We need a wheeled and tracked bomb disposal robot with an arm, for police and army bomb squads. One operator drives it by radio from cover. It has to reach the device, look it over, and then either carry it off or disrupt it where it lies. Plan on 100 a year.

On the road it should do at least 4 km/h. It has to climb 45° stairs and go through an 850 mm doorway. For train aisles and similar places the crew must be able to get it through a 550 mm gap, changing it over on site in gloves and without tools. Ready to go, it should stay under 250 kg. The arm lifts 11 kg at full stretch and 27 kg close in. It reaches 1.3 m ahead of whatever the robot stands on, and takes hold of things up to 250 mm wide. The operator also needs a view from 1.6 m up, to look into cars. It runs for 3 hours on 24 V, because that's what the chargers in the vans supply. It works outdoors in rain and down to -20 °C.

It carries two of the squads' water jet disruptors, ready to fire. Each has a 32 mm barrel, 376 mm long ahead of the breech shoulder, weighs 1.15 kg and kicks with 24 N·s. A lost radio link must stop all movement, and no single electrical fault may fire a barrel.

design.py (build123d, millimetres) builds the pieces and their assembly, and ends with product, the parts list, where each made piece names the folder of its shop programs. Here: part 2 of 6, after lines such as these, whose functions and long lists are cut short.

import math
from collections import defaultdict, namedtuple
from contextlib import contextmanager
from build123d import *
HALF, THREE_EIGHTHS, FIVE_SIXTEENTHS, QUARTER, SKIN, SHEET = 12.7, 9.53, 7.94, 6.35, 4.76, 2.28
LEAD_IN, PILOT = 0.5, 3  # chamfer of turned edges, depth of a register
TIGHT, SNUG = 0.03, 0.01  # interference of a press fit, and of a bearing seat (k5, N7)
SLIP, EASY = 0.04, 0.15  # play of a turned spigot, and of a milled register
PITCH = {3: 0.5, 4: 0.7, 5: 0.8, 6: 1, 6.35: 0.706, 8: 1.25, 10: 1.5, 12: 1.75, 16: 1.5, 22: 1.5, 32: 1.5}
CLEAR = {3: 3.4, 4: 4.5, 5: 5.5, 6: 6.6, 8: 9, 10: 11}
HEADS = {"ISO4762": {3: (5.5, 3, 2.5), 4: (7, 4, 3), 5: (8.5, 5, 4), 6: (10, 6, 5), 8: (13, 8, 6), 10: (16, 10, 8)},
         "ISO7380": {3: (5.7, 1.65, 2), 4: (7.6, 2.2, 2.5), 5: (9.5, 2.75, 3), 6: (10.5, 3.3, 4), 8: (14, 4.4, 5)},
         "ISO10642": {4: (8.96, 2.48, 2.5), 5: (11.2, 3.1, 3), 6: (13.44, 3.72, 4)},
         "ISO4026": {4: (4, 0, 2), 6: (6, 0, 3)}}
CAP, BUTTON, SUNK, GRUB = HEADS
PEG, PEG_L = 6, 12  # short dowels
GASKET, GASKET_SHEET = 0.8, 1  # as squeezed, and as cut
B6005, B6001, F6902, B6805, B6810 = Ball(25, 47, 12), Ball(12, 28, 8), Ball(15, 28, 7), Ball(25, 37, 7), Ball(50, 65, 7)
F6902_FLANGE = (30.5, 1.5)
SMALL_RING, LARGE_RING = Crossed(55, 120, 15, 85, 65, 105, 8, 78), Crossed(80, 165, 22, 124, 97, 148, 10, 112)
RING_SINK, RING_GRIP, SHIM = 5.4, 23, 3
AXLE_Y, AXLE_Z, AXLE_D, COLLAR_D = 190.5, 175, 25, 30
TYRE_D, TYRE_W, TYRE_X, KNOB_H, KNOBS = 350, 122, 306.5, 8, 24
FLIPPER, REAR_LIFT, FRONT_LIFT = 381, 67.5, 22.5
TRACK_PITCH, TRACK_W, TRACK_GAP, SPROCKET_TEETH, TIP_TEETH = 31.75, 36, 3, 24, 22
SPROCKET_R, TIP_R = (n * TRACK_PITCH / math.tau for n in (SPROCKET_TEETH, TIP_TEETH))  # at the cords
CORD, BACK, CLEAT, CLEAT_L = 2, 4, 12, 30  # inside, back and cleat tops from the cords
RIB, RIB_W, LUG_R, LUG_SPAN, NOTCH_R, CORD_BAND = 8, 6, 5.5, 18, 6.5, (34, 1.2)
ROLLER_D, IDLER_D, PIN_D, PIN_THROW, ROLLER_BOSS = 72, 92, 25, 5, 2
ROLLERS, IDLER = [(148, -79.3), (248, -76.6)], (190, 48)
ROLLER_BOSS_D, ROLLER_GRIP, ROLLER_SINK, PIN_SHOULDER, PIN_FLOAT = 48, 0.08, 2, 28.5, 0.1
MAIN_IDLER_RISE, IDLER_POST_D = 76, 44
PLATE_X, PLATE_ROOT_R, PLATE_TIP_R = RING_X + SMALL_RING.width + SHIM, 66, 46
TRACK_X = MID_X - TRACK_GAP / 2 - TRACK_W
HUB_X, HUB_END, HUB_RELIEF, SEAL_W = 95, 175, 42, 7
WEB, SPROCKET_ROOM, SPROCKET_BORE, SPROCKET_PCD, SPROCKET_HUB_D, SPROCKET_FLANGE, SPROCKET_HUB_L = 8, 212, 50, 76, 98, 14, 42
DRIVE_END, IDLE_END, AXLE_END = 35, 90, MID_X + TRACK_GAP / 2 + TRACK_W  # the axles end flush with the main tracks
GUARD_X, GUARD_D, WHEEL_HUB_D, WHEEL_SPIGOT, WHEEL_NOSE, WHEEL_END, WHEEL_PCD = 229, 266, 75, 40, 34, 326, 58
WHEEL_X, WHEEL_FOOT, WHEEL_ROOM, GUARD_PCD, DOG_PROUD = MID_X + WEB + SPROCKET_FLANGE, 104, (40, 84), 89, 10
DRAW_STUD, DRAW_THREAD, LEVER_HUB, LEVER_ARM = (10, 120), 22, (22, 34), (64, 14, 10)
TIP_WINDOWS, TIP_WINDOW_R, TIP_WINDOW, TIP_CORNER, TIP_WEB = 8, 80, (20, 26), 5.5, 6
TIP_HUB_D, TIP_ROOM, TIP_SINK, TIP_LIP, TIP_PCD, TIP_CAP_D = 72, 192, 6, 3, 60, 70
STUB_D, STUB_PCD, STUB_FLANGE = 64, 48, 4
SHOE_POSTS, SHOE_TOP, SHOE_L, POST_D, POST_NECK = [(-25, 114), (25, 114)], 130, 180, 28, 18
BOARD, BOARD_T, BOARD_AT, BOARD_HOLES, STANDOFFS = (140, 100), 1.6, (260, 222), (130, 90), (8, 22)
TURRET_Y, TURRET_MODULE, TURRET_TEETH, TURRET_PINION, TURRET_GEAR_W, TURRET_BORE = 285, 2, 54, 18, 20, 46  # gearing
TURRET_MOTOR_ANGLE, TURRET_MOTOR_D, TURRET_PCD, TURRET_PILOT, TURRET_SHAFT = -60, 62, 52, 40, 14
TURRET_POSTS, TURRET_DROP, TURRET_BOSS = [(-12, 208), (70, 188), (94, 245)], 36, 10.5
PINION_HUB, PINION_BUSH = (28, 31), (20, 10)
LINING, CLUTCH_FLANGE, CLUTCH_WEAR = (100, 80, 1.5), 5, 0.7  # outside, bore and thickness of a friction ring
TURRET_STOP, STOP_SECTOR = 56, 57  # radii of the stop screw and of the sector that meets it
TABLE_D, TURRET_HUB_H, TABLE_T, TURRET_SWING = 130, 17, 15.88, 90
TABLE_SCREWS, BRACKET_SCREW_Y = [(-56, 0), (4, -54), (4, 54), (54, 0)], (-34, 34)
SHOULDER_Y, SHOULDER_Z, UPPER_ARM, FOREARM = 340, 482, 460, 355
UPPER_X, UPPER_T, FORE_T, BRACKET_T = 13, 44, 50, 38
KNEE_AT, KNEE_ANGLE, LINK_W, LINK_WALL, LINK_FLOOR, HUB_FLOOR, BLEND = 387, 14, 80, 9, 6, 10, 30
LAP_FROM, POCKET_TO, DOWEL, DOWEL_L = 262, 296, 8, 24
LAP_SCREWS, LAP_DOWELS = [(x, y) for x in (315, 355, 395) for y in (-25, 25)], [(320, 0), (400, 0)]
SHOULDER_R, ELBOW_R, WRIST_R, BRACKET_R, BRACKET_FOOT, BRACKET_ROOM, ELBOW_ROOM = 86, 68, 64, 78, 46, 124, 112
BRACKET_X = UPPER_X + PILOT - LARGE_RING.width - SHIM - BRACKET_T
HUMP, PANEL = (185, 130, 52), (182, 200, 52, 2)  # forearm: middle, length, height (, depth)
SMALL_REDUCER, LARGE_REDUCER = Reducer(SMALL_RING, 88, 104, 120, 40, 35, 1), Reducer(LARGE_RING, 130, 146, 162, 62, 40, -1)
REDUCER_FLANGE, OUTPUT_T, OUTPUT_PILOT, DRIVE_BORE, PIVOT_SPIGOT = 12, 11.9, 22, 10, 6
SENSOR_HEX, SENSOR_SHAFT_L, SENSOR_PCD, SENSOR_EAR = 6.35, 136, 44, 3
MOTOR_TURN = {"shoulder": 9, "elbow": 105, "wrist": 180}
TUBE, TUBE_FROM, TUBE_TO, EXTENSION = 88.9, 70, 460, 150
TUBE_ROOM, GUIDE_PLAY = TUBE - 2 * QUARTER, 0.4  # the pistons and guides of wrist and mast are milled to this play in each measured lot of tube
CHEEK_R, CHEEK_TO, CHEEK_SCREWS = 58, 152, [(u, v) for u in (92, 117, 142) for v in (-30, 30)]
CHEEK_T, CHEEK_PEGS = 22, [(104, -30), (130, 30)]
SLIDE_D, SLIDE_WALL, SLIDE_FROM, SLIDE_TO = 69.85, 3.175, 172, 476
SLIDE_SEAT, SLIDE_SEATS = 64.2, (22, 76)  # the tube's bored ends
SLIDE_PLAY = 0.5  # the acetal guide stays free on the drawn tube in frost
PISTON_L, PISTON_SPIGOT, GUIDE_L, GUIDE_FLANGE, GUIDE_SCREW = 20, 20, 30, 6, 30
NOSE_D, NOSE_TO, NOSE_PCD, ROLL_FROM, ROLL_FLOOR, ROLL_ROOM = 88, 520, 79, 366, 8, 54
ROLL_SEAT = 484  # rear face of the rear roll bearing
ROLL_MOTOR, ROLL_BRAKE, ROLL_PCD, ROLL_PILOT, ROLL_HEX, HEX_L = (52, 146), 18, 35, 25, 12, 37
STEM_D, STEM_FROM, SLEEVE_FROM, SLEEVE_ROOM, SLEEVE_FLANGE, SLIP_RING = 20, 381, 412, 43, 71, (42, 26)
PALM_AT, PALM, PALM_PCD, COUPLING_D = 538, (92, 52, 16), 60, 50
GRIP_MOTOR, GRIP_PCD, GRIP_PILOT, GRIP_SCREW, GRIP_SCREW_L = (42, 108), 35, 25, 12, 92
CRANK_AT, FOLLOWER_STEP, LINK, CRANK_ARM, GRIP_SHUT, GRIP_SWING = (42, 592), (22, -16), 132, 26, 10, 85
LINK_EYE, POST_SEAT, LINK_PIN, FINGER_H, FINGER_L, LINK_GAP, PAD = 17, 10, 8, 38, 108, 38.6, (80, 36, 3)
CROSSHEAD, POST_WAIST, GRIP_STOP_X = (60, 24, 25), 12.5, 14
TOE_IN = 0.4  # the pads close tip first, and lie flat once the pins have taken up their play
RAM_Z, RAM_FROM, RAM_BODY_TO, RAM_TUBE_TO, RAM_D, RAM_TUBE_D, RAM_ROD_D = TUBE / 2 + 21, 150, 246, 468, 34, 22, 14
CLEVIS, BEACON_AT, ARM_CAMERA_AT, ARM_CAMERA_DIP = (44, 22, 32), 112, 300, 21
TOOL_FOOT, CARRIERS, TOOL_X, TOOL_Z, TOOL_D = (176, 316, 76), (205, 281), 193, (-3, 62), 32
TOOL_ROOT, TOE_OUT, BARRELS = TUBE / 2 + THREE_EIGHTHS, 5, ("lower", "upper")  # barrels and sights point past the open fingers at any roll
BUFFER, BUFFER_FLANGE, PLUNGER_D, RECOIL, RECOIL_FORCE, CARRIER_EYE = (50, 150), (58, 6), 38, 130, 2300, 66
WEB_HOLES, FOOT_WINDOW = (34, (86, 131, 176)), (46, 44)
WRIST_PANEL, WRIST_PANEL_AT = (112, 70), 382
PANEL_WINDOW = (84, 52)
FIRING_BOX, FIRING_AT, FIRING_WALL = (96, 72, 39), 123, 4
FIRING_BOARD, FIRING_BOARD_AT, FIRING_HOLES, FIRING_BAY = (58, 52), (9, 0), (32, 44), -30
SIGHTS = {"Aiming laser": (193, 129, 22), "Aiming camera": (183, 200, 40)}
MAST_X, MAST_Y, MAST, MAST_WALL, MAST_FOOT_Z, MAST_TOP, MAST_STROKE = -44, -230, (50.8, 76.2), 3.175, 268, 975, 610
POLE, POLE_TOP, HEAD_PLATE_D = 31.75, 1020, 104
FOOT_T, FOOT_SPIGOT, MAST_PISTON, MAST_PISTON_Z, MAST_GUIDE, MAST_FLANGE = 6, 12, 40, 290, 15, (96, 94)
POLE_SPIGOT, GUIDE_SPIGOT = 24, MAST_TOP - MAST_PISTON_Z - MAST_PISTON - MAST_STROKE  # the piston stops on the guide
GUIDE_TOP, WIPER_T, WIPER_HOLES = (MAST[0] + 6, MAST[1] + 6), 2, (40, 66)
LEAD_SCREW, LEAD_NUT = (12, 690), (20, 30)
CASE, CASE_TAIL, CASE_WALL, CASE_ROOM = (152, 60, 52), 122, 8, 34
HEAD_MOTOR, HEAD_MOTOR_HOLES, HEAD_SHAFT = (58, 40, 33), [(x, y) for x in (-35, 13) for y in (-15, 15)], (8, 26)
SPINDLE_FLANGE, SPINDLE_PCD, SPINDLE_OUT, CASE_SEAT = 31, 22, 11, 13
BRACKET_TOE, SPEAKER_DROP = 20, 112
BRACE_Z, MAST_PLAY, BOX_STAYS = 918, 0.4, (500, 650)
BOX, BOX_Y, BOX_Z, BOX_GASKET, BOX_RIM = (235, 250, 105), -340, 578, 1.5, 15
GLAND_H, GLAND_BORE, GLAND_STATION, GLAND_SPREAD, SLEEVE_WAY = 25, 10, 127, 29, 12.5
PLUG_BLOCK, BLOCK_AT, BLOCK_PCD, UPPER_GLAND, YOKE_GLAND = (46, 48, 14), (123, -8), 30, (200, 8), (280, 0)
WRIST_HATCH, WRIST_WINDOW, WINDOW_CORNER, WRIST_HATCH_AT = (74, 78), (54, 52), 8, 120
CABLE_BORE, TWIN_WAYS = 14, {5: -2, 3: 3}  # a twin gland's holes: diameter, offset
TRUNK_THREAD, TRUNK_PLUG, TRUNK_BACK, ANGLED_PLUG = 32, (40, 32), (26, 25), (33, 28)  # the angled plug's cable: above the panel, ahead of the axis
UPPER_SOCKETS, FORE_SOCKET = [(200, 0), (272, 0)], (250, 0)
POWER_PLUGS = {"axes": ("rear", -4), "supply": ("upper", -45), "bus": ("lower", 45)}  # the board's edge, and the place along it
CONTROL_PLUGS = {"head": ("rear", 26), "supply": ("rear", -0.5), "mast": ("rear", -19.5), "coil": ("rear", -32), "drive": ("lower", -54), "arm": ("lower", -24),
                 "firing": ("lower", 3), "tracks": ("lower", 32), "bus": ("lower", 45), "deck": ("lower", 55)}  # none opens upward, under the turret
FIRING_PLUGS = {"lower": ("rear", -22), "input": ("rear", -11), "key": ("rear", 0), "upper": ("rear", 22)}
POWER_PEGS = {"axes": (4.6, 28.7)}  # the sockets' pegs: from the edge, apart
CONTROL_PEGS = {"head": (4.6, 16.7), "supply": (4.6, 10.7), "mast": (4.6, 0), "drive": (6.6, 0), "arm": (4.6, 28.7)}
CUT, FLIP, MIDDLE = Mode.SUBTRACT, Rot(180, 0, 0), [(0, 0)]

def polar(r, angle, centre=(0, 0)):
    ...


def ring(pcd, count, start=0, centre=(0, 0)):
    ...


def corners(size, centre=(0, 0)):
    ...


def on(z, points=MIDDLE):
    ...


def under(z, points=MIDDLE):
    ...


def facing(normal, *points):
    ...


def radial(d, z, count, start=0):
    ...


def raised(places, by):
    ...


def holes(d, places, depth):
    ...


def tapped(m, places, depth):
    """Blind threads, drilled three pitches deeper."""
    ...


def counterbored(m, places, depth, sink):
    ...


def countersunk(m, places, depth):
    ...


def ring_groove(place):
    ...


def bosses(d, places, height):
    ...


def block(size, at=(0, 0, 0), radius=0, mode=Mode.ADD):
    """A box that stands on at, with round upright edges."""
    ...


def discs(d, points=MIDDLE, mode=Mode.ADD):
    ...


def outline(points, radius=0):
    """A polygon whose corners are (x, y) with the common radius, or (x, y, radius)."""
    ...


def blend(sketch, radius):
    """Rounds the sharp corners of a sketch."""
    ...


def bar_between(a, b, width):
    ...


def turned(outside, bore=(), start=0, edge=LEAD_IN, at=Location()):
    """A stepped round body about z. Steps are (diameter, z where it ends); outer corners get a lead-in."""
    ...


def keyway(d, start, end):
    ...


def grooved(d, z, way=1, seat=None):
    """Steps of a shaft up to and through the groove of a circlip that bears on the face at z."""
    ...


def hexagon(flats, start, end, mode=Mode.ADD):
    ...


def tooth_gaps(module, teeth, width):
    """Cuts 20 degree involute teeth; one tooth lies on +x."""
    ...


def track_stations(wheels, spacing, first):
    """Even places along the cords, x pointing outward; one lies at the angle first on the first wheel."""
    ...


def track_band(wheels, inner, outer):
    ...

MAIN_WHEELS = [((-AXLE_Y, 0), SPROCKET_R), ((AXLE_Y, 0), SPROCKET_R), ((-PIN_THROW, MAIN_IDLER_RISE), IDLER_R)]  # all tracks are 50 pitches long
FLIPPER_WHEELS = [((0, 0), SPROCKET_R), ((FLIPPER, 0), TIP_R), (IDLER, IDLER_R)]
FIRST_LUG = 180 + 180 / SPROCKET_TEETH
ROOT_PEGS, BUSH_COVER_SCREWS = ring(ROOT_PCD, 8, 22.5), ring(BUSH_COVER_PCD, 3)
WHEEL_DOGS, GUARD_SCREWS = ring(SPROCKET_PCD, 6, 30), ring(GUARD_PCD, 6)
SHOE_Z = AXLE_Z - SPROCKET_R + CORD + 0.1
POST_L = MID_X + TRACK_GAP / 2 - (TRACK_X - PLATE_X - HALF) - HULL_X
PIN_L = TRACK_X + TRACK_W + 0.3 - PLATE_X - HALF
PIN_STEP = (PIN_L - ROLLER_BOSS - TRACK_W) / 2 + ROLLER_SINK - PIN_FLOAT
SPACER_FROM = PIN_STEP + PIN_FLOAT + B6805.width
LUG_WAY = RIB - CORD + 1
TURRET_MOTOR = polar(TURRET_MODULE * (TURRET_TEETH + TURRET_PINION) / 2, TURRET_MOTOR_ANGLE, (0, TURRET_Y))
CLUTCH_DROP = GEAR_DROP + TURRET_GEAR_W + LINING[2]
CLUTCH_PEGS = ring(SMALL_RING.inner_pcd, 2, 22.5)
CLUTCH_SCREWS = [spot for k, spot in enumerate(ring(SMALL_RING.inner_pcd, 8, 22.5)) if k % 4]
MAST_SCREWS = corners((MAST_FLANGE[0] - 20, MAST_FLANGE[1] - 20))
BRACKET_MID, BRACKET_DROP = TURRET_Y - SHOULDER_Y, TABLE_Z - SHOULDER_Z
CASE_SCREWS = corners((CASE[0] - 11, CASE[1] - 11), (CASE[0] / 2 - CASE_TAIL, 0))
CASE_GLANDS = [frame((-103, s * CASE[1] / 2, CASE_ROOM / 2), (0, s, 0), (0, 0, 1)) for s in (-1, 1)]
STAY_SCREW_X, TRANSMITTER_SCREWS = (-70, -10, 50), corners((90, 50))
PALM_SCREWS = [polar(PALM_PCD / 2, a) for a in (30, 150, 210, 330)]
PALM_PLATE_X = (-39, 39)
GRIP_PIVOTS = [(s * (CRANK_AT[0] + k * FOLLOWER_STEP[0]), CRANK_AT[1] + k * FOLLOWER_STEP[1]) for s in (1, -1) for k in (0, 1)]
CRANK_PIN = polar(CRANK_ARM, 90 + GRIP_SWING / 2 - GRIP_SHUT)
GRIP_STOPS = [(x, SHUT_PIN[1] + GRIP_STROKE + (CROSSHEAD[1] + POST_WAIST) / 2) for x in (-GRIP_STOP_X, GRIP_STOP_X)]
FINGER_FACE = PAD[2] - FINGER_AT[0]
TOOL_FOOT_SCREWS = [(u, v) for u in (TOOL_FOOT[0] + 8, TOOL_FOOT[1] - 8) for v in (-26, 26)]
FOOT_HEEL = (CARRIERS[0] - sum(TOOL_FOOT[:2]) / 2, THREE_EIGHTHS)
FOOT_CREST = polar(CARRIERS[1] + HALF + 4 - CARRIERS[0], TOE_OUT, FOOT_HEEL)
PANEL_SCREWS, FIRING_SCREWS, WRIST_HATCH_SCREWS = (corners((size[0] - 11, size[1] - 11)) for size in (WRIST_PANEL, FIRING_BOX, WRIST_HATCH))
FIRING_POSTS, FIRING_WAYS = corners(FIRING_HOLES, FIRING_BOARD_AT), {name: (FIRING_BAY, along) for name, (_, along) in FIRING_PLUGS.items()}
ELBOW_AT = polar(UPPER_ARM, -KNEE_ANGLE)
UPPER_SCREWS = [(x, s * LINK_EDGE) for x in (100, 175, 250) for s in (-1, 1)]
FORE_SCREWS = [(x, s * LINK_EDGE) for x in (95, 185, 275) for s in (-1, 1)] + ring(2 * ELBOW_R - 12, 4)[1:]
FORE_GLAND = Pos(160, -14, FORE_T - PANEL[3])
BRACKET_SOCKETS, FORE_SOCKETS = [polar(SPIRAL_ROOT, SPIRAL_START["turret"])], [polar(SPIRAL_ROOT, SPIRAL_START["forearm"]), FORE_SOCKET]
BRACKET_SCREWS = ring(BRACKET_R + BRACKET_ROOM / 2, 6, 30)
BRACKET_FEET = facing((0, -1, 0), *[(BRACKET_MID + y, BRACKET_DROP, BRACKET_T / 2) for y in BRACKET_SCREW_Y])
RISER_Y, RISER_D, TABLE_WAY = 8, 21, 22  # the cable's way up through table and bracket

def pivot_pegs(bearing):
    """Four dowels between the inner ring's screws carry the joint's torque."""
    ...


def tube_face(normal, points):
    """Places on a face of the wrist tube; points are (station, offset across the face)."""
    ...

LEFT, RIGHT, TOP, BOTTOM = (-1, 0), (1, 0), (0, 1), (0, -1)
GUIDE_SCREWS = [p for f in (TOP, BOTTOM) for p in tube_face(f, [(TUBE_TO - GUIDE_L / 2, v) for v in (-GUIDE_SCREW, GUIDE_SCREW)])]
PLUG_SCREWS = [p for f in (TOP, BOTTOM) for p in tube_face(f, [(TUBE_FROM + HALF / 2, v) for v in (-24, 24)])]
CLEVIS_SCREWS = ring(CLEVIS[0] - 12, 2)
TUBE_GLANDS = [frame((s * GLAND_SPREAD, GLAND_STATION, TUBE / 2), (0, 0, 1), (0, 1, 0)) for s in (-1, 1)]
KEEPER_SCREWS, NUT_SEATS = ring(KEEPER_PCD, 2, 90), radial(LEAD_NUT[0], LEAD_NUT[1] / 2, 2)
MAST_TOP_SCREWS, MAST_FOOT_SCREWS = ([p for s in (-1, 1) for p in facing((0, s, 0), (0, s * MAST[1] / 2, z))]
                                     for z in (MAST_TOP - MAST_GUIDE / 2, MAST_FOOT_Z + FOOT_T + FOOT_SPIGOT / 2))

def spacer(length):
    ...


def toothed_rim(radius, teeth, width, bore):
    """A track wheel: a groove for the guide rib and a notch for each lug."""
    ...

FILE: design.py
def make_sprocket_hub():
    """Its nose centres the wheel, and three dowels in its flange drive it."""
    face = 2 * WEB + SPROCKET_FLANGE
    with BuildPart() as hub:
        turned([(SPROCKET_BORE - EASY, 2 * WEB), (SPROCKET_HUB_D, face), (SPROCKET_BORE - EASY, SPROCKET_HUB_L)], [(AXLE_D, SPROCKET_HUB_L)])
        holes(8, under(2 * WEB, ring(SPROCKET_PCD, 6)), SPROCKET_FLANGE)
        holes(DOWEL - TIGHT, on(face, WHEEL_DOGS[::2]), SPROCKET_FLANGE)
        keyway(AXLE_D, 0, SPROCKET_HUB_L)
    return hub.part


def make_flipper_plate():
    (near, low), (far, _) = ROLLERS
    with BuildPart() as plate:
        with BuildSketch() as shape:
            Circle(PLATE_ROOT_R)
            discs(2 * PLATE_TIP_R, [(FLIPPER, 0)])
            lean = math.degrees(math.acos((PLATE_ROOT_R - PLATE_TIP_R) / FLIPPER))
            Polygon(polar(PLATE_ROOT_R, -lean), polar(PLATE_TIP_R, -lean, (FLIPPER, 0)), polar(PLATE_TIP_R, lean, (FLIPPER, 0)), polar(PLATE_ROOT_R, lean), align=None)
            Polygon((near - 60, -40), (near - 14, low - 17), (far + 14, low - 15), (far + 60, -30), align=None)
            discs(44, [IDLER])
            blend(shape, 15)
        extrude(amount=HALF)
        holes(SMALL_RING.bore + 0.2, on(HALF), HALF)
        holes(COLLAR_D + 0.2, on(HALF, [(FLIPPER, 0)]), HALF)
        holes(CLEAR[5], on(HALF, ring(SMALL_RING.inner_pcd, SMALL_RING.screws)), HALF)
        holes(PEG - TIGHT, on(HALF, ROOT_PEGS), HALF)
        holes(5, on(HALF, ring(STUB_PCD, 6, 0, (FLIPPER, 0))), HALF)
        holes(10, on(HALF, [(x + PIN_THROW, y) for x, y in (*ROLLERS, IDLER)]), HALF)
    return plate.part


def make_tip_stub():
    seat = TRACK_X + TIP_SINK + TIP_LIP - PLATE_X
    clip = seat + 2 * B6005.width
    with BuildPart() as stub:
        turned([(STUB_D, 0), (COLLAR_D, seat), *grooved(AXLE_D, clip, 1, AXLE_D + SNUG), (AXLE_D, clip + 4)], start=-STUB_FLANGE)
        countersunk(5, under(-STUB_FLANGE, ring(STUB_PCD, 6)), STUB_FLANGE)
    return stub.part


def tip_windows(depth):
    with BuildSketch() as windows:
        with PolarLocations(TIP_WINDOW_R, TIP_WINDOWS):
            RectangleRounded(*TIP_WINDOW, TIP_CORNER)
    extrude(windows.sketch, depth, mode=CUT)


def make_tip_wheel():
    with BuildPart() as wheel:
        toothed_rim(TIP_R, TIP_TEETH, TRACK_W, [(TIP_ROOM, TIP_SINK), (HUB_RELIEF, TIP_SINK + TIP_LIP), (B6005.outside - SNUG, TRACK_W)])
        with BuildSketch():
            Circle(TIP_ROOM / 2)
            Circle(TIP_HUB_D / 2, mode=CUT)
        extrude(amount=TRACK_W - TIP_WEB, mode=CUT)
        tip_windows(TRACK_W)
        tapped(4, on(TRACK_W, ring(TIP_PCD, 4)) + under(TIP_SINK, ring(TIP_PCD, 4, 45)), 9)
    return wheel.part


def make_tip_disc():
    with BuildPart() as disc:
        bosses(TIP_ROOM - 1, on(0), SHEET)
        holes(COLLAR_D + 1, on(SHEET), SHEET)
        tip_windows(SHEET)
        holes(CLEAR[4], on(SHEET, ring(TIP_PCD, 4, 45)), SHEET)
    return disc.part


def make_tip_cap():
    with BuildPart() as cap:
        turned([(B6005.outside - 0.1, 0), (TIP_CAP_D, 4)], start=TIP_SINK + TIP_LIP + 2 * B6005.width - TRACK_W)
        holes(HUB_RELIEF - 1, on(2), 10)
        holes(CLEAR[4], on(4, ring(TIP_PCD, 4)), 4)
    return cap.part


def roller(rim):
    """A sealed bearing is pressed into each end, sunk out of the way of stones."""
    seat, deep, length = B6805.outside - ROLLER_GRIP, ROLLER_SINK + B6805.width, rim[-1][1]
    with BuildPart() as wheel:
        turned([(ROLLER_BOSS_D, ROLLER_BOSS), *rim], [(seat, deep), (B6805.outside - 4, length - deep), (seat, length)])
    return wheel.part


def make_track_roller():
    """Its two rims run on the belt's smooth edges, and guide the lugs between them."""
    middle, half = ROLLER_BOSS + TRACK_W / 2, (LUG_SPAN + 1) / 2
    return roller([(ROLLER_D, middle - half), (ROLLER_D - 2 * LUG_WAY, middle + half), (ROLLER_D, ROLLER_BOSS + TRACK_W)])


def make_tension_idler():
    return roller([(IDLER_D, ROLLER_BOSS + TRACK_W)])


def roller_sleeve(length):
    """Like the pin's shoulder, it bears on inner rings only."""
    with BuildPart() as sleeve:
        turned([(PIN_SHOULDER, length)], [(PIN_D + 0.1, length)], edge=0)
    return sleeve.part


def make_roller_ring():
    return roller_sleeve(PIN_STEP)


def make_roller_spacer():
    return roller_sleeve(PIN_L - 2 * SPACER_FROM)


def make_roller_pin():
    """Its screw is off centre: turning an idler's pin takes up or gives 6 mm of track."""
    with BuildPart() as pin:
        turned([(PIN_D - SNUG, PIN_L - PIN_STEP), (PIN_SHOULDER, PIN_L), (PIN_D + 9, PIN_L + 6)])
        counterbored(10, on(PIN_L + 6, [(PIN_THROW, 0)]), PIN_L + 6, 2)
        holes(4.5, on(PIN_L + 6, [(-6, -11), (-6, 11)]), 4)  # for a pin spanner
    return pin.part


def make_track_post():
    with BuildPart() as post:
        turned([(IDLER_POST_D, POST_L)], [(CLEAR[10], POST_L)])
    return post.part


def make_shoe_post():
    """Its neck passes through the shoe, so that the screw clamps metal."""
    end = POST_L + PIN_L - 2
    with BuildPart() as post:
        turned([(POST_D, POST_L), (POST_NECK - 0.3, end)], [(CLEAR[10], end)])
    return post.part


SHOE_GROOVE = [(PIN_L + ROLLER_BOSS + s * (LUG_SPAN + 1)) / 2 for s in (-1, 1)]


def make_track_shoe():
    half, top = SHOE_L / 2, SHOE_TOP - SHOE_Z
    with BuildPart() as shoe:
        extrude(outline([(20 - half, 0, 30), (half - 20, 0, 30), (half, 14), (half / 2, top), (-half / 2, top), (-half, 14)], 5), PIN_L - 2)
        block((SHOE_L, 2 * LUG_WAY, LUG_SPAN + 1), (0, 0, SHOE_GROOVE[0]), mode=CUT)
        holes(POST_NECK, on(PIN_L, [(y, z - SHOE_Z) for y, z in SHOE_POSTS]), PIN_L)
    return shoe.part


def cords(wheels):
    """The endless ply that carries the pull; it stands on one edge in the mould."""
    wide, thick = CORD_BAND
    with BuildPart() as band:
        extrude(Pos(0, 0, -TRACK_W / 2) * track_band(wheels, -thick / 2, thick / 2), wide, (0, 0, 1))
    return band.part


def make_main_cords():
    return cords(MAIN_WHEELS)


def make_flipper_cords():
    return cords(FLIPPER_WHEELS)


def track(wheels, first):
    with BuildPart() as belt:
        with BuildSketch():
            with Locations(*track_stations(wheels, 2 * TRACK_PITCH, first)):
                Polygon((0, -CLEAT_L / 2 - 4), (CLEAT + 4, -CLEAT_L / 2), (CLEAT + 4, CLEAT_L / 2), (0, CLEAT_L / 2 + 4), align=None)
            add(track_band(wheels, 0, CLEAT), mode=Mode.INTERSECT)
            add(track_band(wheels, -CORD, BACK))
        extrude(amount=TRACK_W / 2, both=True)
        with BuildSketch():
            discs(2 * LUG_R, [place * Pos(-CORD, 0) for place in track_stations(wheels, TRACK_PITCH, first)])
        extrude(amount=LUG_SPAN / 2, both=True)
        extrude(track_band(wheels, -RIB, 0), RIB_W / 2, both=True)
        add(cords(wheels), mode=CUT)
    return belt.part


def make_main_track():
    return track(MAIN_WHEELS, 180)


def make_flipper_track():
    return track(FLIPPER_WHEELS, FIRST_LUG)


def make_wheel_hub():
    """z = 0 lies on the sprocket hub's flange."""
    foot, face, end = (x - WHEEL_X for x in (GUARD_X, TYRE_X, WHEEL_END))
    with BuildPart() as hub:
        turned([(WHEEL_FOOT, foot), (WHEEL_HUB_D, face), (WHEEL_SPIGOT - 0.2, face + 8), (WHEEL_NOSE, end)],
               [(SPROCKET_BORE, AXLE_END - WHEEL_X), WHEEL_ROOM, (CLEAR[DRAW_STUD[0]], end)])
        tapped(8, on(face, ring(WHEEL_PCD, 4, 45)), 18)
        tapped(6, on(foot, GUARD_SCREWS), 12)
        holes(DOWEL + 0.2, under(0, WHEEL_DOGS), DOG_PROUD + 2)
    return hub.part


def make_guard_disc():
    with BuildPart() as disc:
        bosses(GUARD_D, on(0), QUARTER)
        holes(WHEEL_HUB_D + 0.2, on(QUARTER), QUARTER)
        holes(56, on(QUARTER, ring(160, 6, 30)), QUARTER)
        holes(CLEAR[6], on(QUARTER, GUARD_SCREWS), QUARTER)
    return disc.part


def plug_place(edge, along, size=BOARD):
    """On a board's edge, with x pointing out of the board."""
    return {"rear": Location((-size[0] / 2, along), 180), "lower": Location((along, -size[1] / 2), 270), "upper": Location((along, size[1] / 2), 90)}[edge]


def board(plugs, pegs, size=BOARD, posts=BOARD_HOLES):
    with BuildPart() as laminate:
        block((*size, BOARD_T))
        holes(3.2, on(BOARD_T, corners(posts)), BOARD_T)
        for name, (inset, apart) in pegs.items():
            holes(3, [plug_place(*plugs[name]) * Pos(-inset, y, BOARD_T) for y in {-apart / 2, apart / 2}], BOARD_T)
    return laminate.part


def make_power_board():
    return board(POWER_PLUGS, POWER_PEGS)


def make_control_board():
    return board(CONTROL_PLUGS, CONTROL_PEGS)


def make_firing_board():
    return board(FIRING_PLUGS, {}, FIRING_BOARD, FIRING_HOLES)


# Turret
def make_clutch_hub():
    """z = 0 lies on the bearing's inner ring. The turret gear runs on it between two friction rings."""
    end = CLUTCH_WEAR - CLUTCH_DROP
    with BuildPart() as hub:
        turned([(LINING[1] - 0.1, -TURRET_BOSS - CLUTCH_FLANGE), (LINING[0], -TURRET_BOSS), (SMALL_RING.boss, 0), (SMALL_RING.bore - SLIP, PIVOT_SPIGOT)],
               [(TURRET_BORE, PIVOT_SPIGOT)], start=end)
        counterbored(5, under(end, ring(SMALL_RING.inner_pcd, SMALL_RING.screws)), -end, -end - RING_GRIP)
        tapped(6, under(end, CLUTCH_SCREWS), 13)
        holes(PEG - TIGHT, under(end, CLUTCH_PEGS), -end)
    return hub.part


def make_turret_gear():
    with BuildPart() as gear:
        turned([(TURRET_MODULE * (TURRET_TEETH + 2), TURRET_GEAR_W)], [(LINING[1], TURRET_GEAR_W)])
        tooth_gaps(TURRET_MODULE, TURRET_TEETH, TURRET_GEAR_W)
    return gear.part


def make_clutch_plate():
    """Presses the friction rings. The ends of its wider sector meet the head of the stop screw."""
    with BuildPart() as plate:
        with BuildSketch():
            with Locations((0, HEADS[CAP][6][0] / 2)):
                Rectangle(2 * STOP_SECTOR, STOP_SECTOR, align=(Align.CENTER, Align.MIN))
            Circle(STOP_SECTOR, mode=Mode.INTERSECT)
            Circle(LINING[0] / 2)
        extrude(amount=QUARTER)
        holes(TURRET_BORE + 2, on(QUARTER), QUARTER)
        holes(CLEAR[6], on(QUARTER, CLUTCH_SCREWS), QUARTER)
        holes(PEG + TIGHT, on(QUARTER, CLUTCH_PEGS), QUARTER)
    return plate.part


def make_turret_pinion():
    with BuildPart() as gear:
        turned([(TURRET_MODULE * (TURRET_PINION + 2), TURRET_GEAR_W + 1), PINION_HUB], [(TURRET_SHAFT, PINION_HUB[1])])
        keyway(TURRET_SHAFT, 0, PINION_HUB[1])
        tooth_gaps(TURRET_MODULE, TURRET_PINION, TURRET_GEAR_W + 1)
    return gear.part


def make_turret_motor_plate():
    with BuildPart() as plate:
        extrude(outline([(-23, 178), (86, 178), (104, 236), (104, 260), (37, 260), (14, 243), (-23, 236)], 8), QUARTER)
        holes(TURRET_PILOT + 0.2, on(QUARTER, [TURRET_MOTOR]), QUARTER)
        countersunk(5, on(QUARTER, ring(TURRET_PCD, 4, 0, TURRET_MOTOR)), QUARTER)
        holes(CLEAR[8], on(QUARTER, TURRET_POSTS), QUARTER)
        holes(6, on(QUARTER, [(0, TURRET_Y - TURRET_STOP)]), QUARTER)
    return plate.part


def make_turret_spacer():
    return spacer(TURRET_DROP)


def make_turret_hub():
    with BuildPart() as hub:
        turned([(SMALL_RING.bore - SLIP, 0), (SMALL_RING.boss, 1), (TABLE_D, TURRET_HUB_H)],
               [(TURRET_BORE, 9), (SMALL_RING.boss + 4, TURRET_HUB_H)], start=-PIVOT_SPIGOT)
        holes(CLEAR[5], on(9, ring(SMALL_RING.inner_pcd, SMALL_RING.screws)), 9)
        holes(8, on(TURRET_HUB_H, TABLE_SCREWS), TURRET_HUB_H)
    return hub.part


def make_turret_table():
    x = BRACKET_X + BRACKET_T / 2
    with BuildPart() as table:
        bosses(TABLE_D, on(0), TABLE_T)
        holes(CLEAR[8], on(TABLE_T, TABLE_SCREWS), TABLE_T)
        counterbored(10, under(0, [(x, y) for y in BRACKET_SCREW_Y]), TABLE_T, 10.3)
        holes(TABLE_WAY, on(TABLE_T, [(x, RISER_Y)]), TABLE_T)  # wholly under the bracket's foot
        holes(TABLE_WAY + 12, under(0, [(x + 5, RISER_Y)]), 11)
        ring_groove(Pos(x, RISER_Y, TABLE_T))
    return table.part


# Arm links lie in their own plane: x along the link, z toward the robot's right.
def make_shoulder_bracket():
    with BuildPart() as bracket:
        with BuildSketch() as shape:
            Circle(BRACKET_R)
            Polygon((BRACKET_MID - BRACKET_FOOT, BRACKET_DROP), (BRACKET_MID + BRACKET_FOOT, BRACKET_DROP), (BRACKET_MID + BRACKET_FOOT, 0),
                    polar(BRACKET_R, 160), (BRACKET_MID - BRACKET_FOOT, BRACKET_DROP + 30), align=None)
            fillet(shape.vertices().sort_by_distance((0, -BRACKET_R, 0))[0], 15)
        extrude(amount=BRACKET_T)
        holes(BRACKET_ROOM, under(0), BRACKET_T - HUB_FLOOR)
        pivot_holes(LARGE_RING, BRACKET_T)
        tapped(4, under(0, BRACKET_SCREWS), 9)
        tapped(10, BRACKET_FEET, 22)
        holes(RISER_D, facing((0, -1, 0), (BRACKET_MID + RISER_Y, BRACKET_DROP, BRACKET_T / 2 - 2)), 92)
    return bracket.part


def make_bracket_cover():
    with BuildPart() as cover:
        bosses(2 * BRACKET_R - 2, on(0), SHEET)
        holes(CLEAR[4], on(SHEET, BRACKET_SCREWS), SHEET)
        holes(TRUNK_THREAD + 0.5, on(SHEET, BRACKET_SOCKETS), SHEET)
    return cover.part


def pivot_holes(bearing, z):
    holes(bearing.bore, on(z), z)
    holes(CLEAR[5], on(z, ring(bearing.inner_pcd, bearing.screws)), z)
    holes(PEG - TIGHT, on(z, pivot_pegs(bearing)), z)


def drive_seat(reducer, centre, thick, turn):
    """The bearing's register on the left face, the reducer's bore and screws on the right."""
    holes(reducer.body, on(thick, [centre]), thick)
    holes(reducer.ring.outside + EASY, under(0, [centre]), PILOT)
    tapped(5, under(PILOT, ring(reducer.ring.outer_pcd, reducer.ring.screws, 0, centre)), 15)
    tapped(6, on(thick, ring(reducer.pcd, 8, turn + 22.5, centre)), 12)


def upper_arm_run(length, width, clear, radius):
    """From the shoulder's drum toward the knee."""
    with BuildSketch() as shape:
        Rectangle(length, width, align=(Align.MIN, Align.CENTER))
        Circle(SHOULDER_R + clear, mode=CUT)
        blend(shape, radius)
    return shape.sketch

def make_upper_arm():
    """It lies under the forearm, so that its drive stays between the front flippers."""
    with BuildPart() as arm:
        with BuildSketch() as shape:
            bar_between((0, 0), (KNEE_AT, 0), LINK_W)
            Circle(SHOULDER_R)
            blend(shape, BLEND)
        extrude(amount=UPPER_T)
        extrude(Pos(0, 0, LINK_FLOOR) * upper_arm_run(POCKET_TO, LINK_W - 2 * LINK_WALL, 4, 11), UPPER_T, mode=CUT)
        drive_seat(LARGE_REDUCER, (0, 0), UPPER_T, MOTOR_TURN["shoulder"])
        tapped(4, on(UPPER_T, UPPER_SCREWS), 9)
        holes(TRUNK_THREAD + 0.5, under(0, UPPER_SOCKETS), LINK_FLOOR)
        holes(CLEAR[8], on(UPPER_T, LAP_SCREWS), UPPER_T)
        holes(DOWEL + TIGHT, on(UPPER_T, LAP_DOWELS), UPPER_T)
    return arm.part


def make_elbow_yoke():
    with BuildPart() as yoke:
        with BuildSketch() as shape:
            with Locations((LAP_FROM, 0)):
                Rectangle(KNEE_AT - LAP_FROM, LINK_W, align=(Align.MIN, Align.CENTER))
            fillet(shape.vertices().group_by(Axis.X)[0], 4)
            bar_between((KNEE_AT, 0), ELBOW_AT, LINK_W)
            discs(2 * ELBOW_R, [ELBOW_AT])
            blend(shape, 11)
        extrude(amount=UPPER_T)
        drive_seat(SMALL_REDUCER, ELBOW_AT, UPPER_T, MOTOR_TURN["elbow"])
        tapped(8, under(0, LAP_SCREWS), 19)
        holes(DOWEL - TIGHT, under(0, LAP_DOWELS), UPPER_T)
        holes(16 - PITCH[16], on(UPPER_T, [YOKE_GLAND]), UPPER_T)
        holes(16, on(UPPER_T, [YOKE_GLAND]), 11)
    return yoke.part


def make_upper_arm_cover():
    with BuildPart() as cover:
        extrude(upper_arm_run(LAP_FROM - 0.5, LINK_W, -2, 3), SHEET)
        holes(CLEAR[4], on(SHEET, UPPER_SCREWS), SHEET)
        holes(16.5, on(SHEET, [UPPER_GLAND]), SHEET)
    return cover.part


def forearm_run(width, end, clear, radius):
    """The forearm from its round elbow end up to the wrist drive."""
    with BuildSketch() as shape:
        Rectangle(FOREARM, width, align=(Align.MIN, Align.CENTER))
        Circle(end / 2)
        discs(2 * (WRIST_R + clear), [(FOREARM, 0)], CUT)
        blend(shape, radius)
    return shape.sketch


def make_forearm():
    middle, length, high = HUMP
    with BuildPart() as arm:
        with BuildSketch() as shape:
            Rectangle(FOREARM, LINK_W, align=(Align.MIN, Align.CENTER))
            Circle(ELBOW_R)
            discs(2 * WRIST_R, [(FOREARM, 0)])
            with Locations((middle, LINK_W / 2)):
                Trapezoid(length + 20, high - LINK_W / 2, 35, align=(Align.CENTER, Align.MIN))
            blend(shape, 20)
        extrude(amount=FORE_T)
        extrude(forearm_run(LINK_W - 2 * LINK_WALL, ELBOW_ROOM, 6, 11), FORE_T - HUB_FLOOR, mode=CUT)
        block(PANEL[1:], (PANEL[0], 0, FORE_T - PANEL[3]), 16, CUT)
        pivot_holes(SMALL_RING, FORE_T)
        drive_seat(SMALL_REDUCER, (FOREARM, 0), FORE_T, MOTOR_TURN["wrist"])
        tapped(4, under(0, FORE_SCREWS), 9)
        holes(16, [FORE_GLAND], HUB_FLOOR)
    return arm.part


def make_forearm_cover():
    with BuildPart() as cover:
        extrude(forearm_run(LINK_W, 2 * ELBOW_R, 0, 3), SHEET)
        holes(CLEAR[4], on(SHEET, FORE_SCREWS), SHEET)
        holes(TRUNK_THREAD + 0.5, on(SHEET, FORE_SOCKETS), SHEET)
    return cover.part


def output_screws(reducer):
    return ring(reducer.output_pcd, reducer.ring.screws)


def pivot_plate(reducer):
    """Is bolted to the reducer's output, and centres the next link on the bearing. z = 0 lies on the inner ring."""
    bearing, back, tip = reducer.ring, -SHIM - PIVOT_SPIGOT, reducer.ring.width + PILOT - 0.5
    with BuildPart() as plate:
        turned([(bearing.bore - EASY, -SHIM), (bearing.boss, 0), (bearing.bore - SLIP, bearing.width), (OUTPUT_PILOT - SLIP, tip)],
               [(SENSOR_HEX + 0.05, tip)], start=back)
        hexagon(SENSOR_HEX + 0.05, back, tip, CUT)
        holes(CLEAR[5], on(0, ring(bearing.inner_pcd, bearing.screws)), SHIM)
        holes(PEG + TIGHT, on(0, pivot_pegs(bearing)), SHIM)
        holes(CLEAR[8], on(bearing.width, output_screws(reducer)), bearing.width - back)
    return plate.part


def make_large_pivot_plate():
    return pivot_plate(LARGE_REDUCER)


def make_small_pivot_plate():
    return pivot_plate(SMALL_REDUCER)


def make_sensor_shaft():
    """Brings the next link's angle from the pivot plate through the hollow drive to the sensor."""
    with BuildPart() as shaft:
        hexagon(SENSOR_HEX, 0, SENSOR_SHAFT_L)
    return shaft.part


# Wrist
def make_wrist_cheek():
    with BuildPart() as cheek:
        with BuildSketch() as shape:
            Circle(CHEEK_R)
            Rectangle(CHEEK_TO, TUBE - 4, align=(Align.MIN, Align.CENTER))
            blend(shape, 10)
        extrude(amount=CHEEK_T)
        pivot_holes(SMALL_RING, CHEEK_T)
        holes(CLEAR[6], on(CHEEK_T, CHEEK_SCREWS), CHEEK_T)
        holes(PEG - TIGHT, on(CHEEK_T, CHEEK_PEGS), CHEEK_T)
        holes(16, on(CHEEK_T, [BLOCK_AT]), CHEEK_T)
    return cheek.part


def make_wrist_tube():
    """y runs along the tube from the wrist's pitch axis."""
    with BuildPart() as tube:
        with BuildSketch(Plane.XZ.offset(-TUBE_TO)):
            Rectangle(TUBE, TUBE)
            Rectangle(TUBE_ROOM, TUBE_ROOM, mode=CUT)
        extrude(amount=TUBE_TO - TUBE_FROM)
        holes(6, tube_face(LEFT, CHEEK_SCREWS), QUARTER)
        holes(PEG + TIGHT, tube_face(LEFT, CHEEK_PEGS), QUARTER)
        holes(6, tube_face(RIGHT, TOOL_FOOT_SCREWS), QUARTER)
        holes(CLEAR[4], GUIDE_SCREWS + PLUG_SCREWS, QUARTER)
        holes(5, tube_face(TOP, [(RAM_FROM, x) for x, _ in CLEVIS_SCREWS]), QUARTER)
        holes(4, tube_face(TOP, ring(SPINDLE_PCD, 4, 45, (ARM_CAMERA_AT, 0))), QUARTER)
        holes(16, tube_face(TOP, [(BEACON_AT, 0)]) + TUBE_GLANDS, QUARTER)
        holes(CABLE_BORE, tube_face(LEFT, [BLOCK_AT]), QUARTER)
        holes(CLEAR[4], tube_face(RIGHT, ring(BLOCK_PCD, 2, 0, BLOCK_AT)), QUARTER)
        block((*WRIST_WINDOW[::-1], QUARTER), (0, WRIST_HATCH_AT, -TUBE / 2), WINDOW_CORNER, CUT)  # the plugs are reached through it
        holes(4, tube_face(BOTTOM, [(WRIST_HATCH_AT + u, v) for u, v in WRIST_HATCH_SCREWS]), QUARTER)
        with BuildSketch(Plane.YZ.offset(TUBE / 2)):  # the slide is cleaned through it
            with Locations((WRIST_PANEL_AT, 0)):
                RectangleRounded(*PANEL_WINDOW, WINDOW_CORNER)
        extrude(amount=-QUARTER, mode=CUT)
        for d, middle, spots in ((4, WRIST_PANEL_AT, PANEL_SCREWS), (4, FIRING_AT, FIRING_SCREWS), (3, FIRING_AT, FIRING_POSTS), (9, FIRING_AT, [FIRING_WAYS["input"]])):
            holes(d, tube_face(RIGHT, [(middle + u, v) for u, v in spots]), QUARTER)
    return tube.part


def make_wrist_panel():
    with BuildPart() as panel:
        block((*WRIST_PANEL, SHEET), radius=4)
        holes(CLEAR[4], on(SHEET, PANEL_SCREWS), SHEET)
    return panel.part


def make_wrist_hatch():
    with BuildPart() as hatch:
        block((*WRIST_HATCH, SHEET), radius=4)
        holes(CLEAR[4], on(SHEET, WRIST_HATCH_SCREWS), SHEET)
    return hatch.part


def make_wrist_gasket():
    with BuildPart() as gasket:
        block((*WRIST_HATCH, GASKET_SHEET), radius=4)
        block((*WRIST_WINDOW, GASKET_SHEET), radius=WINDOW_CORNER, mode=CUT)
        holes(CLEAR[4], under(0, WRIST_HATCH_SCREWS), GASKET_SHEET)
    return gasket.part


def make_firing_box():
    long, wide, high = FIRING_BOX
    with BuildPart() as box:
        block(FIRING_BOX, radius=4)
        block((long - 2 * FIRING_WALL, wide - 2 * FIRING_WALL, high - 5), radius=15, mode=CUT)
        holes(CLEAR[4], on(high, FIRING_SCREWS), high)
        holes(16, on(high, [FIRING_WAYS["key"]]), 5)
        holes(10, on(high, [FIRING_WAYS["lower"], FIRING_WAYS["upper"]]), 5)
    return box.part


def make_tube_plug():
    side = TUBE_ROOM - GUIDE_PLAY
    with BuildPart() as plug:
        block((side, side, HALF), radius=2)
        block((side - 10, side - 32, HALF), (0, 0, PILOT), 7, CUT)
        tapped(4, [p for s in (-1, 1) for p in facing((0, s, 0), *[(x, s * side / 2, HALF / 2) for x in (-24, 24)])], 11)
    return plug.part


def make_slide_guide():
    side = TUBE_ROOM - GUIDE_PLAY
    with BuildPart() as guide:
        block((TUBE, TUBE, GUIDE_FLANGE), radius=3)
        block((side, side, GUIDE_FLANGE + GUIDE_L), radius=3)
        holes(SLIDE_D + SLIDE_PLAY, under(0), GUIDE_FLANGE + GUIDE_L)
        tapped(4, [p for s in (-1, 1) for p in facing((0, s, 0), *[(x, s * side / 2, GUIDE_FLANGE + GUIDE_L / 2) for x in (-GUIDE_SCREW, GUIDE_SCREW)])], 10.5)
    return guide.part


def make_slide_piston():
    """Square in the tube, so that the slide can't turn."""
    spigot, length = SLIDE_SEAT - 0.2, PISTON_L + PISTON_SPIGOT
    with BuildPart() as piston:
        block((TUBE_ROOM - GUIDE_PLAY, TUBE_ROOM - GUIDE_PLAY, PISTON_L), radius=4)
        bosses(spigot, on(0), length)
        holes(40, on(length), length)
        holes(4, radial(spigot, length - PISTON_SPIGOT / 2, 4, 45), 13)
    return piston.part


def make_slide_tube():
    length = SLIDE_TO - SLIDE_FROM
    with BuildPart() as tube:
        turned([(SLIDE_D, length)], [(SLIDE_SEAT, SLIDE_SEATS[0]), (SLIDE_D - 2 * SLIDE_WALL, length - SLIDE_SEATS[1]), (SLIDE_SEAT, length)], edge=0)
        for z in (PISTON_SPIGOT / 2, length - 15):
            countersunk(4, raised(radial(SLIDE_D, z, 4, 45), -0.4), SLIDE_WALL)
            holes(HEADS[SUNK][4][0], radial(SLIDE_D, z, 4, 45), 0.4)
    return tube.part


def make_roll_housing():
    """z = 0 lies on the end of the slide tube."""
    spigot, rear, nose = SLIDE_SEAT - 0.2, ROLL_FROM - SLIDE_TO, NOSE_TO - SLIDE_TO
    with BuildPart() as housing:
        turned([(ROLL_ROOM, rear + 36), (spigot, 0), (NOSE_D, nose)],
               [(ROLL_PILOT, rear + ROLL_FLOOR), (SLIP_RING[0] + 1, rear + 42), (ROLL_ROOM, 0), (B6810.outside - 4, ROLL_SEAT - SLIDE_TO),
                (B6810.outside - SNUG, nose)], start=rear)
        holes(CLEAR[4], under(rear, ring(ROLL_PCD, 4, 45)), ROLL_FLOOR)
        holes(4, radial(spigot, -15, 4, 45), 6)
        holes(11, radial(ROLL_ROOM, STEM_FROM + 12 - SLIDE_TO, 1, 90), 7)
        holes(4, radial(ROLL_ROOM, STEM_FROM + 12 - SLIDE_TO, 1, 270), 7)
        tapped(4, on(nose, ring(NOSE_PCD, 6)), 11)
    return housing.part


def roll_spacer(outside, bore):
    length = NOSE_TO - ROLL_SEAT - 2 * B6810.width
    with BuildPart() as sleeve:
        turned([(outside, length)], [(bore, length)], edge=0.3)
    return sleeve.part


def make_roll_spacer():
    return roll_spacer(B6810.bore + 4, B6810.bore + 0.1)


def make_outer_spacer():
    return roll_spacer(B6810.outside - 0.2, B6810.outside - 4)


def make_roll_cap():
    with BuildPart() as cap:
        with BuildSketch() as shape:
            Circle(NOSE_D / 2)
            bar_between((0, 0), (0, RAM_Z), 26)
            blend(shape, 8)
        extrude(amount=QUARTER)
        holes(B6810.outside - 4, on(QUARTER), QUARTER)
        holes(CLEAR[4], on(QUARTER, ring(NOSE_PCD, 6)), QUARTER)
        holes(CLEAR[8], on(QUARTER, [(0, RAM_Z)]), QUARTER)
    return cap.part


def make_roll_sleeve():
    """z = 0 is the face of the 50 mm gripper coupling."""
    stem = STEM_FROM - PALM_AT
    with BuildPart() as sleeve:
        turned([(STEM_D, SLEEVE_FROM - PALM_AT), *grooved(B6810.bore, ROLL_SEAT - PALM_AT, -1), (B6810.bore + SNUG, NOSE_TO - PALM_AT),
                (B6810.bore + 4, -8.5), (SLEEVE_FLANGE, 0)],
               [(ROLL_HEX, stem + HEX_L), (SLEEVE_ROOM, -PILOT - 0.5), (COUPLING_D, 0)], start=stem, edge=0.4)
        hexagon(ROLL_HEX + 0.1, stem, stem + HEX_L, CUT)
        holes(5, on(0, PALM_SCREWS), 8.5)
        holes(4.5, under(SLEEVE_FROM - PALM_AT, [(SLEEVE_WAY, 0)]), STEM_FROM + HEX_L - SLEEVE_FROM)
    return sleeve.part


def make_ram_clevis():
    with BuildPart() as clevis:
        block((CLEVIS[0], CLEVIS[1], 6), radius=3)
        block((20, *CLEVIS[1:]))
        block((10.4, CLEVIS[1], CLEVIS[2]), (0, 0, 10), mode=CUT)
        holes(CLEAR[5], on(6, CLEVIS_SCREWS), 6)
        holes(6 - TIGHT, facing((1, 0, 0), (10, 0, RAM_Z - TUBE / 2)), 20)
    return clevis.part


# Gripper
def make_palm():
    with BuildPart() as palm:
        block(PALM, radius=2)
        bosses(COUPLING_D - EASY, under(0), PILOT)
        holes(GRIP_PILOT, on(PALM[2]), PALM[2] + PILOT)
        counterbored(4, on(PALM[2], ring(GRIP_PCD, 4, 45)), PALM[2] + PILOT, 5)
        counterbored(5, on(PALM[2], PALM_SCREWS), PALM[2], 8)
        tapped(6, [p for s in (-1, 1) for p in facing((0, s, 0), *[(x, s * PALM[1] / 2, PALM[2] / 2) for x in PALM_PLATE_X])], 14)
    return palm.part


def make_palm_plate():
    """y = 0 lies on the back of the palm."""
    (cx, cy), (fx, fy) = [(x, y - PALM_AT) for x, y in GRIP_PIVOTS[:2]]
    half = [(PALM[0] / 2 + 4, 0), (fx + 13, fy - 10), (fx + 13, fy + 8), (cx + 8, cy + 14), (22, cy + 46)]
    with BuildPart() as plate:
        extrude(outline(half + [(-x, y) for x, y in half[::-1]], 6), FIVE_SIXTEENTHS)
        holes(CLEAR[6], under(0, [(x, PALM[2] / 2) for x in PALM_PLATE_X]), FIVE_SIXTEENTHS)
        holes(LINK_PIN, under(0, [(x, y - PALM_AT) for x, y in GRIP_PIVOTS + GRIP_STOPS]), FIVE_SIXTEENTHS)
    return plate.part


def gripper_link(pins):
    with BuildPart() as link:
        with BuildSketch() as shape:
            for pin in pins:
                bar_between((0, 0), pin, LINK_EYE)
            if len(pins) > 1:
                blend(shape, 4)
        extrude(amount=QUARTER)
        holes(POST_SEAT, on(QUARTER), QUARTER)
        holes(LINK_PIN - TIGHT, on(QUARTER, pins), QUARTER)
    return link.part


def make_crank_link():
    return gripper_link([(LINK, 0), CRANK_PIN])


def make_follower_link():
    return gripper_link([(LINK, 0)])


def make_link_post():
    neck, end = LINK_GAP / 2 + QUARTER, PALM[1] / 2 + FIVE_SIXTEENTHS
    with BuildPart() as post:
        turned([(LINK_PIN - 0.05, -neck), (POST_SEAT + TIGHT, -LINK_GAP / 2), (POST_WAIST, LINK_GAP / 2), (POST_SEAT + TIGHT, neck), (LINK_PIN - 0.05, end)],
               start=-end, edge=0.3)
    return post.part


def make_crosshead():
    with BuildPart() as nut:
        block(CROSSHEAD, (0, 0, -CROSSHEAD[2] / 2), 2)
        with BuildSketch():
            with Locations(*ring(CROSSHEAD[0], 2)):
                SlotCenterToCenter(CROSSHEAD[0] - 2 * (CRANK_AT[0] - CRANK_ARM) + 1, LINK_PIN + 0.1)
        extrude(amount=CROSSHEAD[2], both=True, mode=CUT)
        holes(GRIP_SCREW, facing((0, 1, 0), (0, CROSSHEAD[1] / 2, 0)), CROSSHEAD[1])
    return nut.part


def make_finger():
    (x, y), heel = FOLLOWER_STEP, polar(FINGER_L + 4, TOE_IN - 90, (FINGER_FACE, FINGER_L))
    with BuildPart() as finger:
        extrude(outline([heel, (x, y - 14), (x + 14, y), (12, 26, 30), (FINGER_FACE + 12, FINGER_L), (FINGER_FACE, FINGER_L, 1)], 6), FINGER_H)
        holes(LINK_PIN + 0.1, on(FINGER_H, [(0, 0), FOLLOWER_STEP]), FINGER_H)
    return finger.part


def make_finger_pad():
    with BuildPart() as pad:
        block(PAD, radius=3)
    return pad.part


# Tool mount
def tool_foot(saddle):
    start, end, high = TOOL_FOOT
    with BuildPart() as foot:
        block((end - start, high, THREE_EIGHTHS), radius=5)
        extrude(Plane.XZ * outline([FOOT_HEEL, (FOOT_CREST[0], THREE_EIGHTHS), *saddle]), high / 2, both=True)
        block((*FOOT_WINDOW, FOOT_CREST[1]), (0, -6, 0), 10, CUT)
        holes(CLEAR[6], under(0, [(u - (start + end) / 2, v) for u, v in TOOL_FOOT_SCREWS]), THREE_EIGHTHS)
    return foot.part


def make_tool_foot():
    """The carriers stand on its wedge."""
    return tool_foot([FOOT_CREST])


def tool_carrier(sights):
    """A plate across the wrist that holds the barrels' buffers; sights are (x, height, diameter), each with a set screw from the right."""
    root, seats = TOOL_ROOT, [(TOOL_X, z, BUFFER[0]) for z in TOOL_Z] + sights
    with BuildPart() as carrier:
        with BuildSketch() as shape:
            Polygon((root, -30), (root + 30, -30), (root + 45, -6), (TOOL_X, -6), (TOOL_X, 56), (root + 45, 56), (root + 30, 34), (root, 34), align=None)
            for (x, y, d), (x0, y0, _) in zip(seats, seats[:1] + seats):
                discs(d + 18 if (x, y, d) in sights else CARRIER_EYE, [(x, y)])
                if y != y0:
                    bar_between((x0, y0), (x, y), 32)
            for x, y, d in sights[1:]:  # the camera's square head
                with Locations((x, y)):
                    RectangleRounded(d + 18, d + 18, 12)
            for x, y, d in seats:
                discs(d + 0.5, [(x, y)], CUT)
        extrude(amount=HALF)
        for x, y, d in sights:
            holes(6, facing((1, 0, 0), (x + d / 2 + 9, y, HALF / 2)), 11)
    return carrier.part


def make_rear_carrier():
    return tool_carrier(list(SIGHTS.values()))


def make_front_carrier():
    return tool_carrier([])


def make_carrier_web():
    """Makes one beam of the two carriers, against the recoil."""
    root, tip = TOOL_ROOT, TOOL_X + 12
    with BuildPart() as web:
        extrude(outline([(root, CARRIERS[0] + HALF), (tip, CARRIERS[0] + HALF), (tip, CARRIERS[1]), (root, CARRIERS[1])]), QUARTER)
        holes(WEB_HOLES[0], on(QUARTER, [(x, (sum(CARRIERS) + HALF) / 2) for x in WEB_HOLES[1]]), QUARTER)
    return web.part


# Mast
def mast_room(play):
    return [size - 2 * MAST_WALL - play for size in MAST]


def make_mast_tube():
    foot = MAST_FOOT_Z + FOOT_T
    with BuildPart() as tube:
        block((*MAST, MAST_TOP - foot))
        block((*mast_room(0), MAST_TOP - foot), mode=CUT)
        holes(CLEAR[5], [Pos(0, 0, -foot) * place for place in MAST_TOP_SCREWS + MAST_FOOT_SCREWS], MAST_WALL)
    return tube.part


def mast_window(depth):
    """The tube lies against its left and rear edges."""
    block((MAST[0] + MAST_PLAY, MAST[1] + MAST_PLAY, depth), (MAST_PLAY / 2, MAST_PLAY / 2, 0), mode=CUT)


def make_mast_flange():
    with BuildPart() as flange:
        block((*MAST_FLANGE, THREE_EIGHTHS), radius=8)
        mast_window(THREE_EIGHTHS)
        holes(CLEAR[6], under(0, MAST_SCREWS), THREE_EIGHTHS)
    return flange.part


def make_box_stay():
    rear, x, y = BOX_Y - MAST_Y, MAST[0] / 2 + 12, MAST[1] / 2 + 10
    left, right = STAY_SCREW_X[0] - MAST_X - 12, STAY_SCREW_X[-1] - MAST_X + 12
    with BuildPart() as stay:
        extrude(outline([(left, rear, 2), (right, rear, 2), (right, rear + 24), (x, 0), (x, y), (left, y)], 8), THREE_EIGHTHS)
        mast_window(THREE_EIGHTHS)
        tapped(5, facing((0, -1, 0), *[(at - MAST_X, rear, THREE_EIGHTHS / 2) for at in STAY_SCREW_X]), 12)
    return stay.part


def make_mast_foot():
    top = FOOT_T + FOOT_SPIGOT
    with BuildPart() as foot:
        block((MAST[0] + 18, MAST[1], FOOT_T), (-9, 0, 0), 3)
        block((*mast_room(GUIDE_PLAY), top), radius=3)
        holes(B6001.outside - 4, on(top), top)
        holes(B6001.outside - SNUG, on(top), B6001.width)
        holes(5, on(top, KEEPER_SCREWS), top)
        holes(CLEAR[4], on(FOOT_T, HEAD_MOTOR_HOLES[:2]), FOOT_T)
        counterbored(4, on(top, HEAD_MOTOR_HOLES[2:]), top, FOOT_SPIGOT)
        tapped(5, [Pos(0, 0, -MAST_FOOT_Z) * place for place in raised(MAST_FOOT_SCREWS, -MAST_WALL)], 10)
    return foot.part


def make_mast_guide():
    length = MAST_GUIDE + GUIDE_SPIGOT
    with BuildPart() as guide:
        block((*GUIDE_TOP, MAST_GUIDE), radius=6)
        block((*mast_room(GUIDE_PLAY), length), radius=3)
        block((POLE + GUIDE_PLAY, POLE + GUIDE_PLAY, length), mode=CUT)
        holes(11, under(0, corners((POLE - 6, POLE - 6))), length)  # corner reliefs
        holes(5, [Pos(0, 0, 2 * MAST_GUIDE - MAST_TOP) * place for place in raised(MAST_TOP_SCREWS, -MAST_WALL)], 20)
        tapped(4, under(0, corners(WIPER_HOLES)), 10)
    return guide.part


def pole_collar(thick, opening):
    with BuildPart() as collar:
        block((*GUIDE_TOP, thick), radius=6)
        block((opening, opening, thick), mode=CUT)
        holes(CLEAR[4], on(thick, corners(WIPER_HOLES)), thick)
    return collar.part


def make_mast_wiper():
    """Its lip hugs the pole and covers the guide's corner reliefs."""
    return pole_collar(WIPER_T, POLE - 0.6)


def make_wiper_plate():
    return pole_collar(SHEET, POLE + 4)


def make_mast_piston():
    spigot, top = POLE - 2 * MAST_WALL - 0.2, MAST_PISTON + POLE_SPIGOT
    with BuildPart() as piston:
        block((*mast_room(GUIDE_PLAY), MAST_PISTON), radius=4)
        block((spigot, spigot, top), radius=2)
        holes(LEAD_SCREW[0] + 1, on(top), top)
        holes(LEAD_NUT[0], under(0), LEAD_NUT[1])
        holes(4, radial(mast_room(GUIDE_PLAY)[0], LEAD_NUT[1] / 2, 2), 14)
        holes(4, radial(spigot, top - POLE_SPIGOT / 2, 2, 90), 7)
    return piston.part


def make_mast_pole():
    length = POLE_TOP - MAST_PISTON_Z - MAST_PISTON
    with BuildPart() as pole:
        block((POLE, POLE, length))
        block((POLE - 2 * MAST_WALL, POLE - 2 * MAST_WALL, length), mode=CUT)
        countersunk(4, radial(POLE, POLE_SPIGOT / 2, 2, 90), MAST_WALL)
    return pole.part


def make_head_plate():
    with BuildPart() as plate:
        with BuildSketch() as shape:
            Circle(HEAD_PLATE_D / 2)
            with Locations((-CASE_TAIL / 2, 0)):
                Rectangle(CASE_TAIL, CASE[1])
            blend(shape, 6)
        extrude(amount=QUARTER)
        holes(CLEAR[4], on(QUARTER, CASE_SCREWS), QUARTER)
    return plate.part


# Pan and tilt: z is the spindle's axis.
def make_gear_case():
    middle = CASE[0] / 2 - CASE_TAIL
    with BuildPart() as case:
        block(CASE, (middle, 0, 0), 6)
        block((CASE[0] - 2 * CASE_WALL, CASE[1] - 2 * CASE_WALL, CASE_ROOM), (middle, 0, 0), 7, CUT)
        holes(F6902_FLANGE[0] + 1.5, under(0), CASE[2] - CASE_SEAT)
        holes(F6902.outside - SNUG, under(0), CASE[2])
        counterbored(4, on(CASE[2], HEAD_MOTOR_HOLES), CASE[2] - CASE_ROOM, 7)
        tapped(4, under(0, CASE_SCREWS), 11)
        tapped(8, on(CASE[2], [(-SPEAKER_DROP, 0)]), 9)
        holes(16, CASE_GLANDS, CASE_WALL + 3)
    return case.part


def make_head_spindle():
    """z = 0 is the gear case's outer face."""
    shoulder, clip = F6902_FLANGE[1], -CASE_SEAT - F6902_FLANGE[1]
    with BuildPart() as spindle:
        turned([*grooved(F6902.bore, clip, -1), (F6902.bore + SNUG, shoulder), (F6902.bore + 3, shoulder + 1), (SPINDLE_FLANGE, SPINDLE_OUT)],
               [(HEAD_SHAFT[0], SPINDLE_OUT)], start=clip - 3, edge=0.3)
        holes(4, on(SPINDLE_OUT, ring(SPINDLE_PCD, 4, 45)), SPINDLE_OUT - 1)
        holes(4, radial(SPINDLE_FLANGE, 6.5, 1), SPINDLE_FLANGE / 2)
    return spindle.part
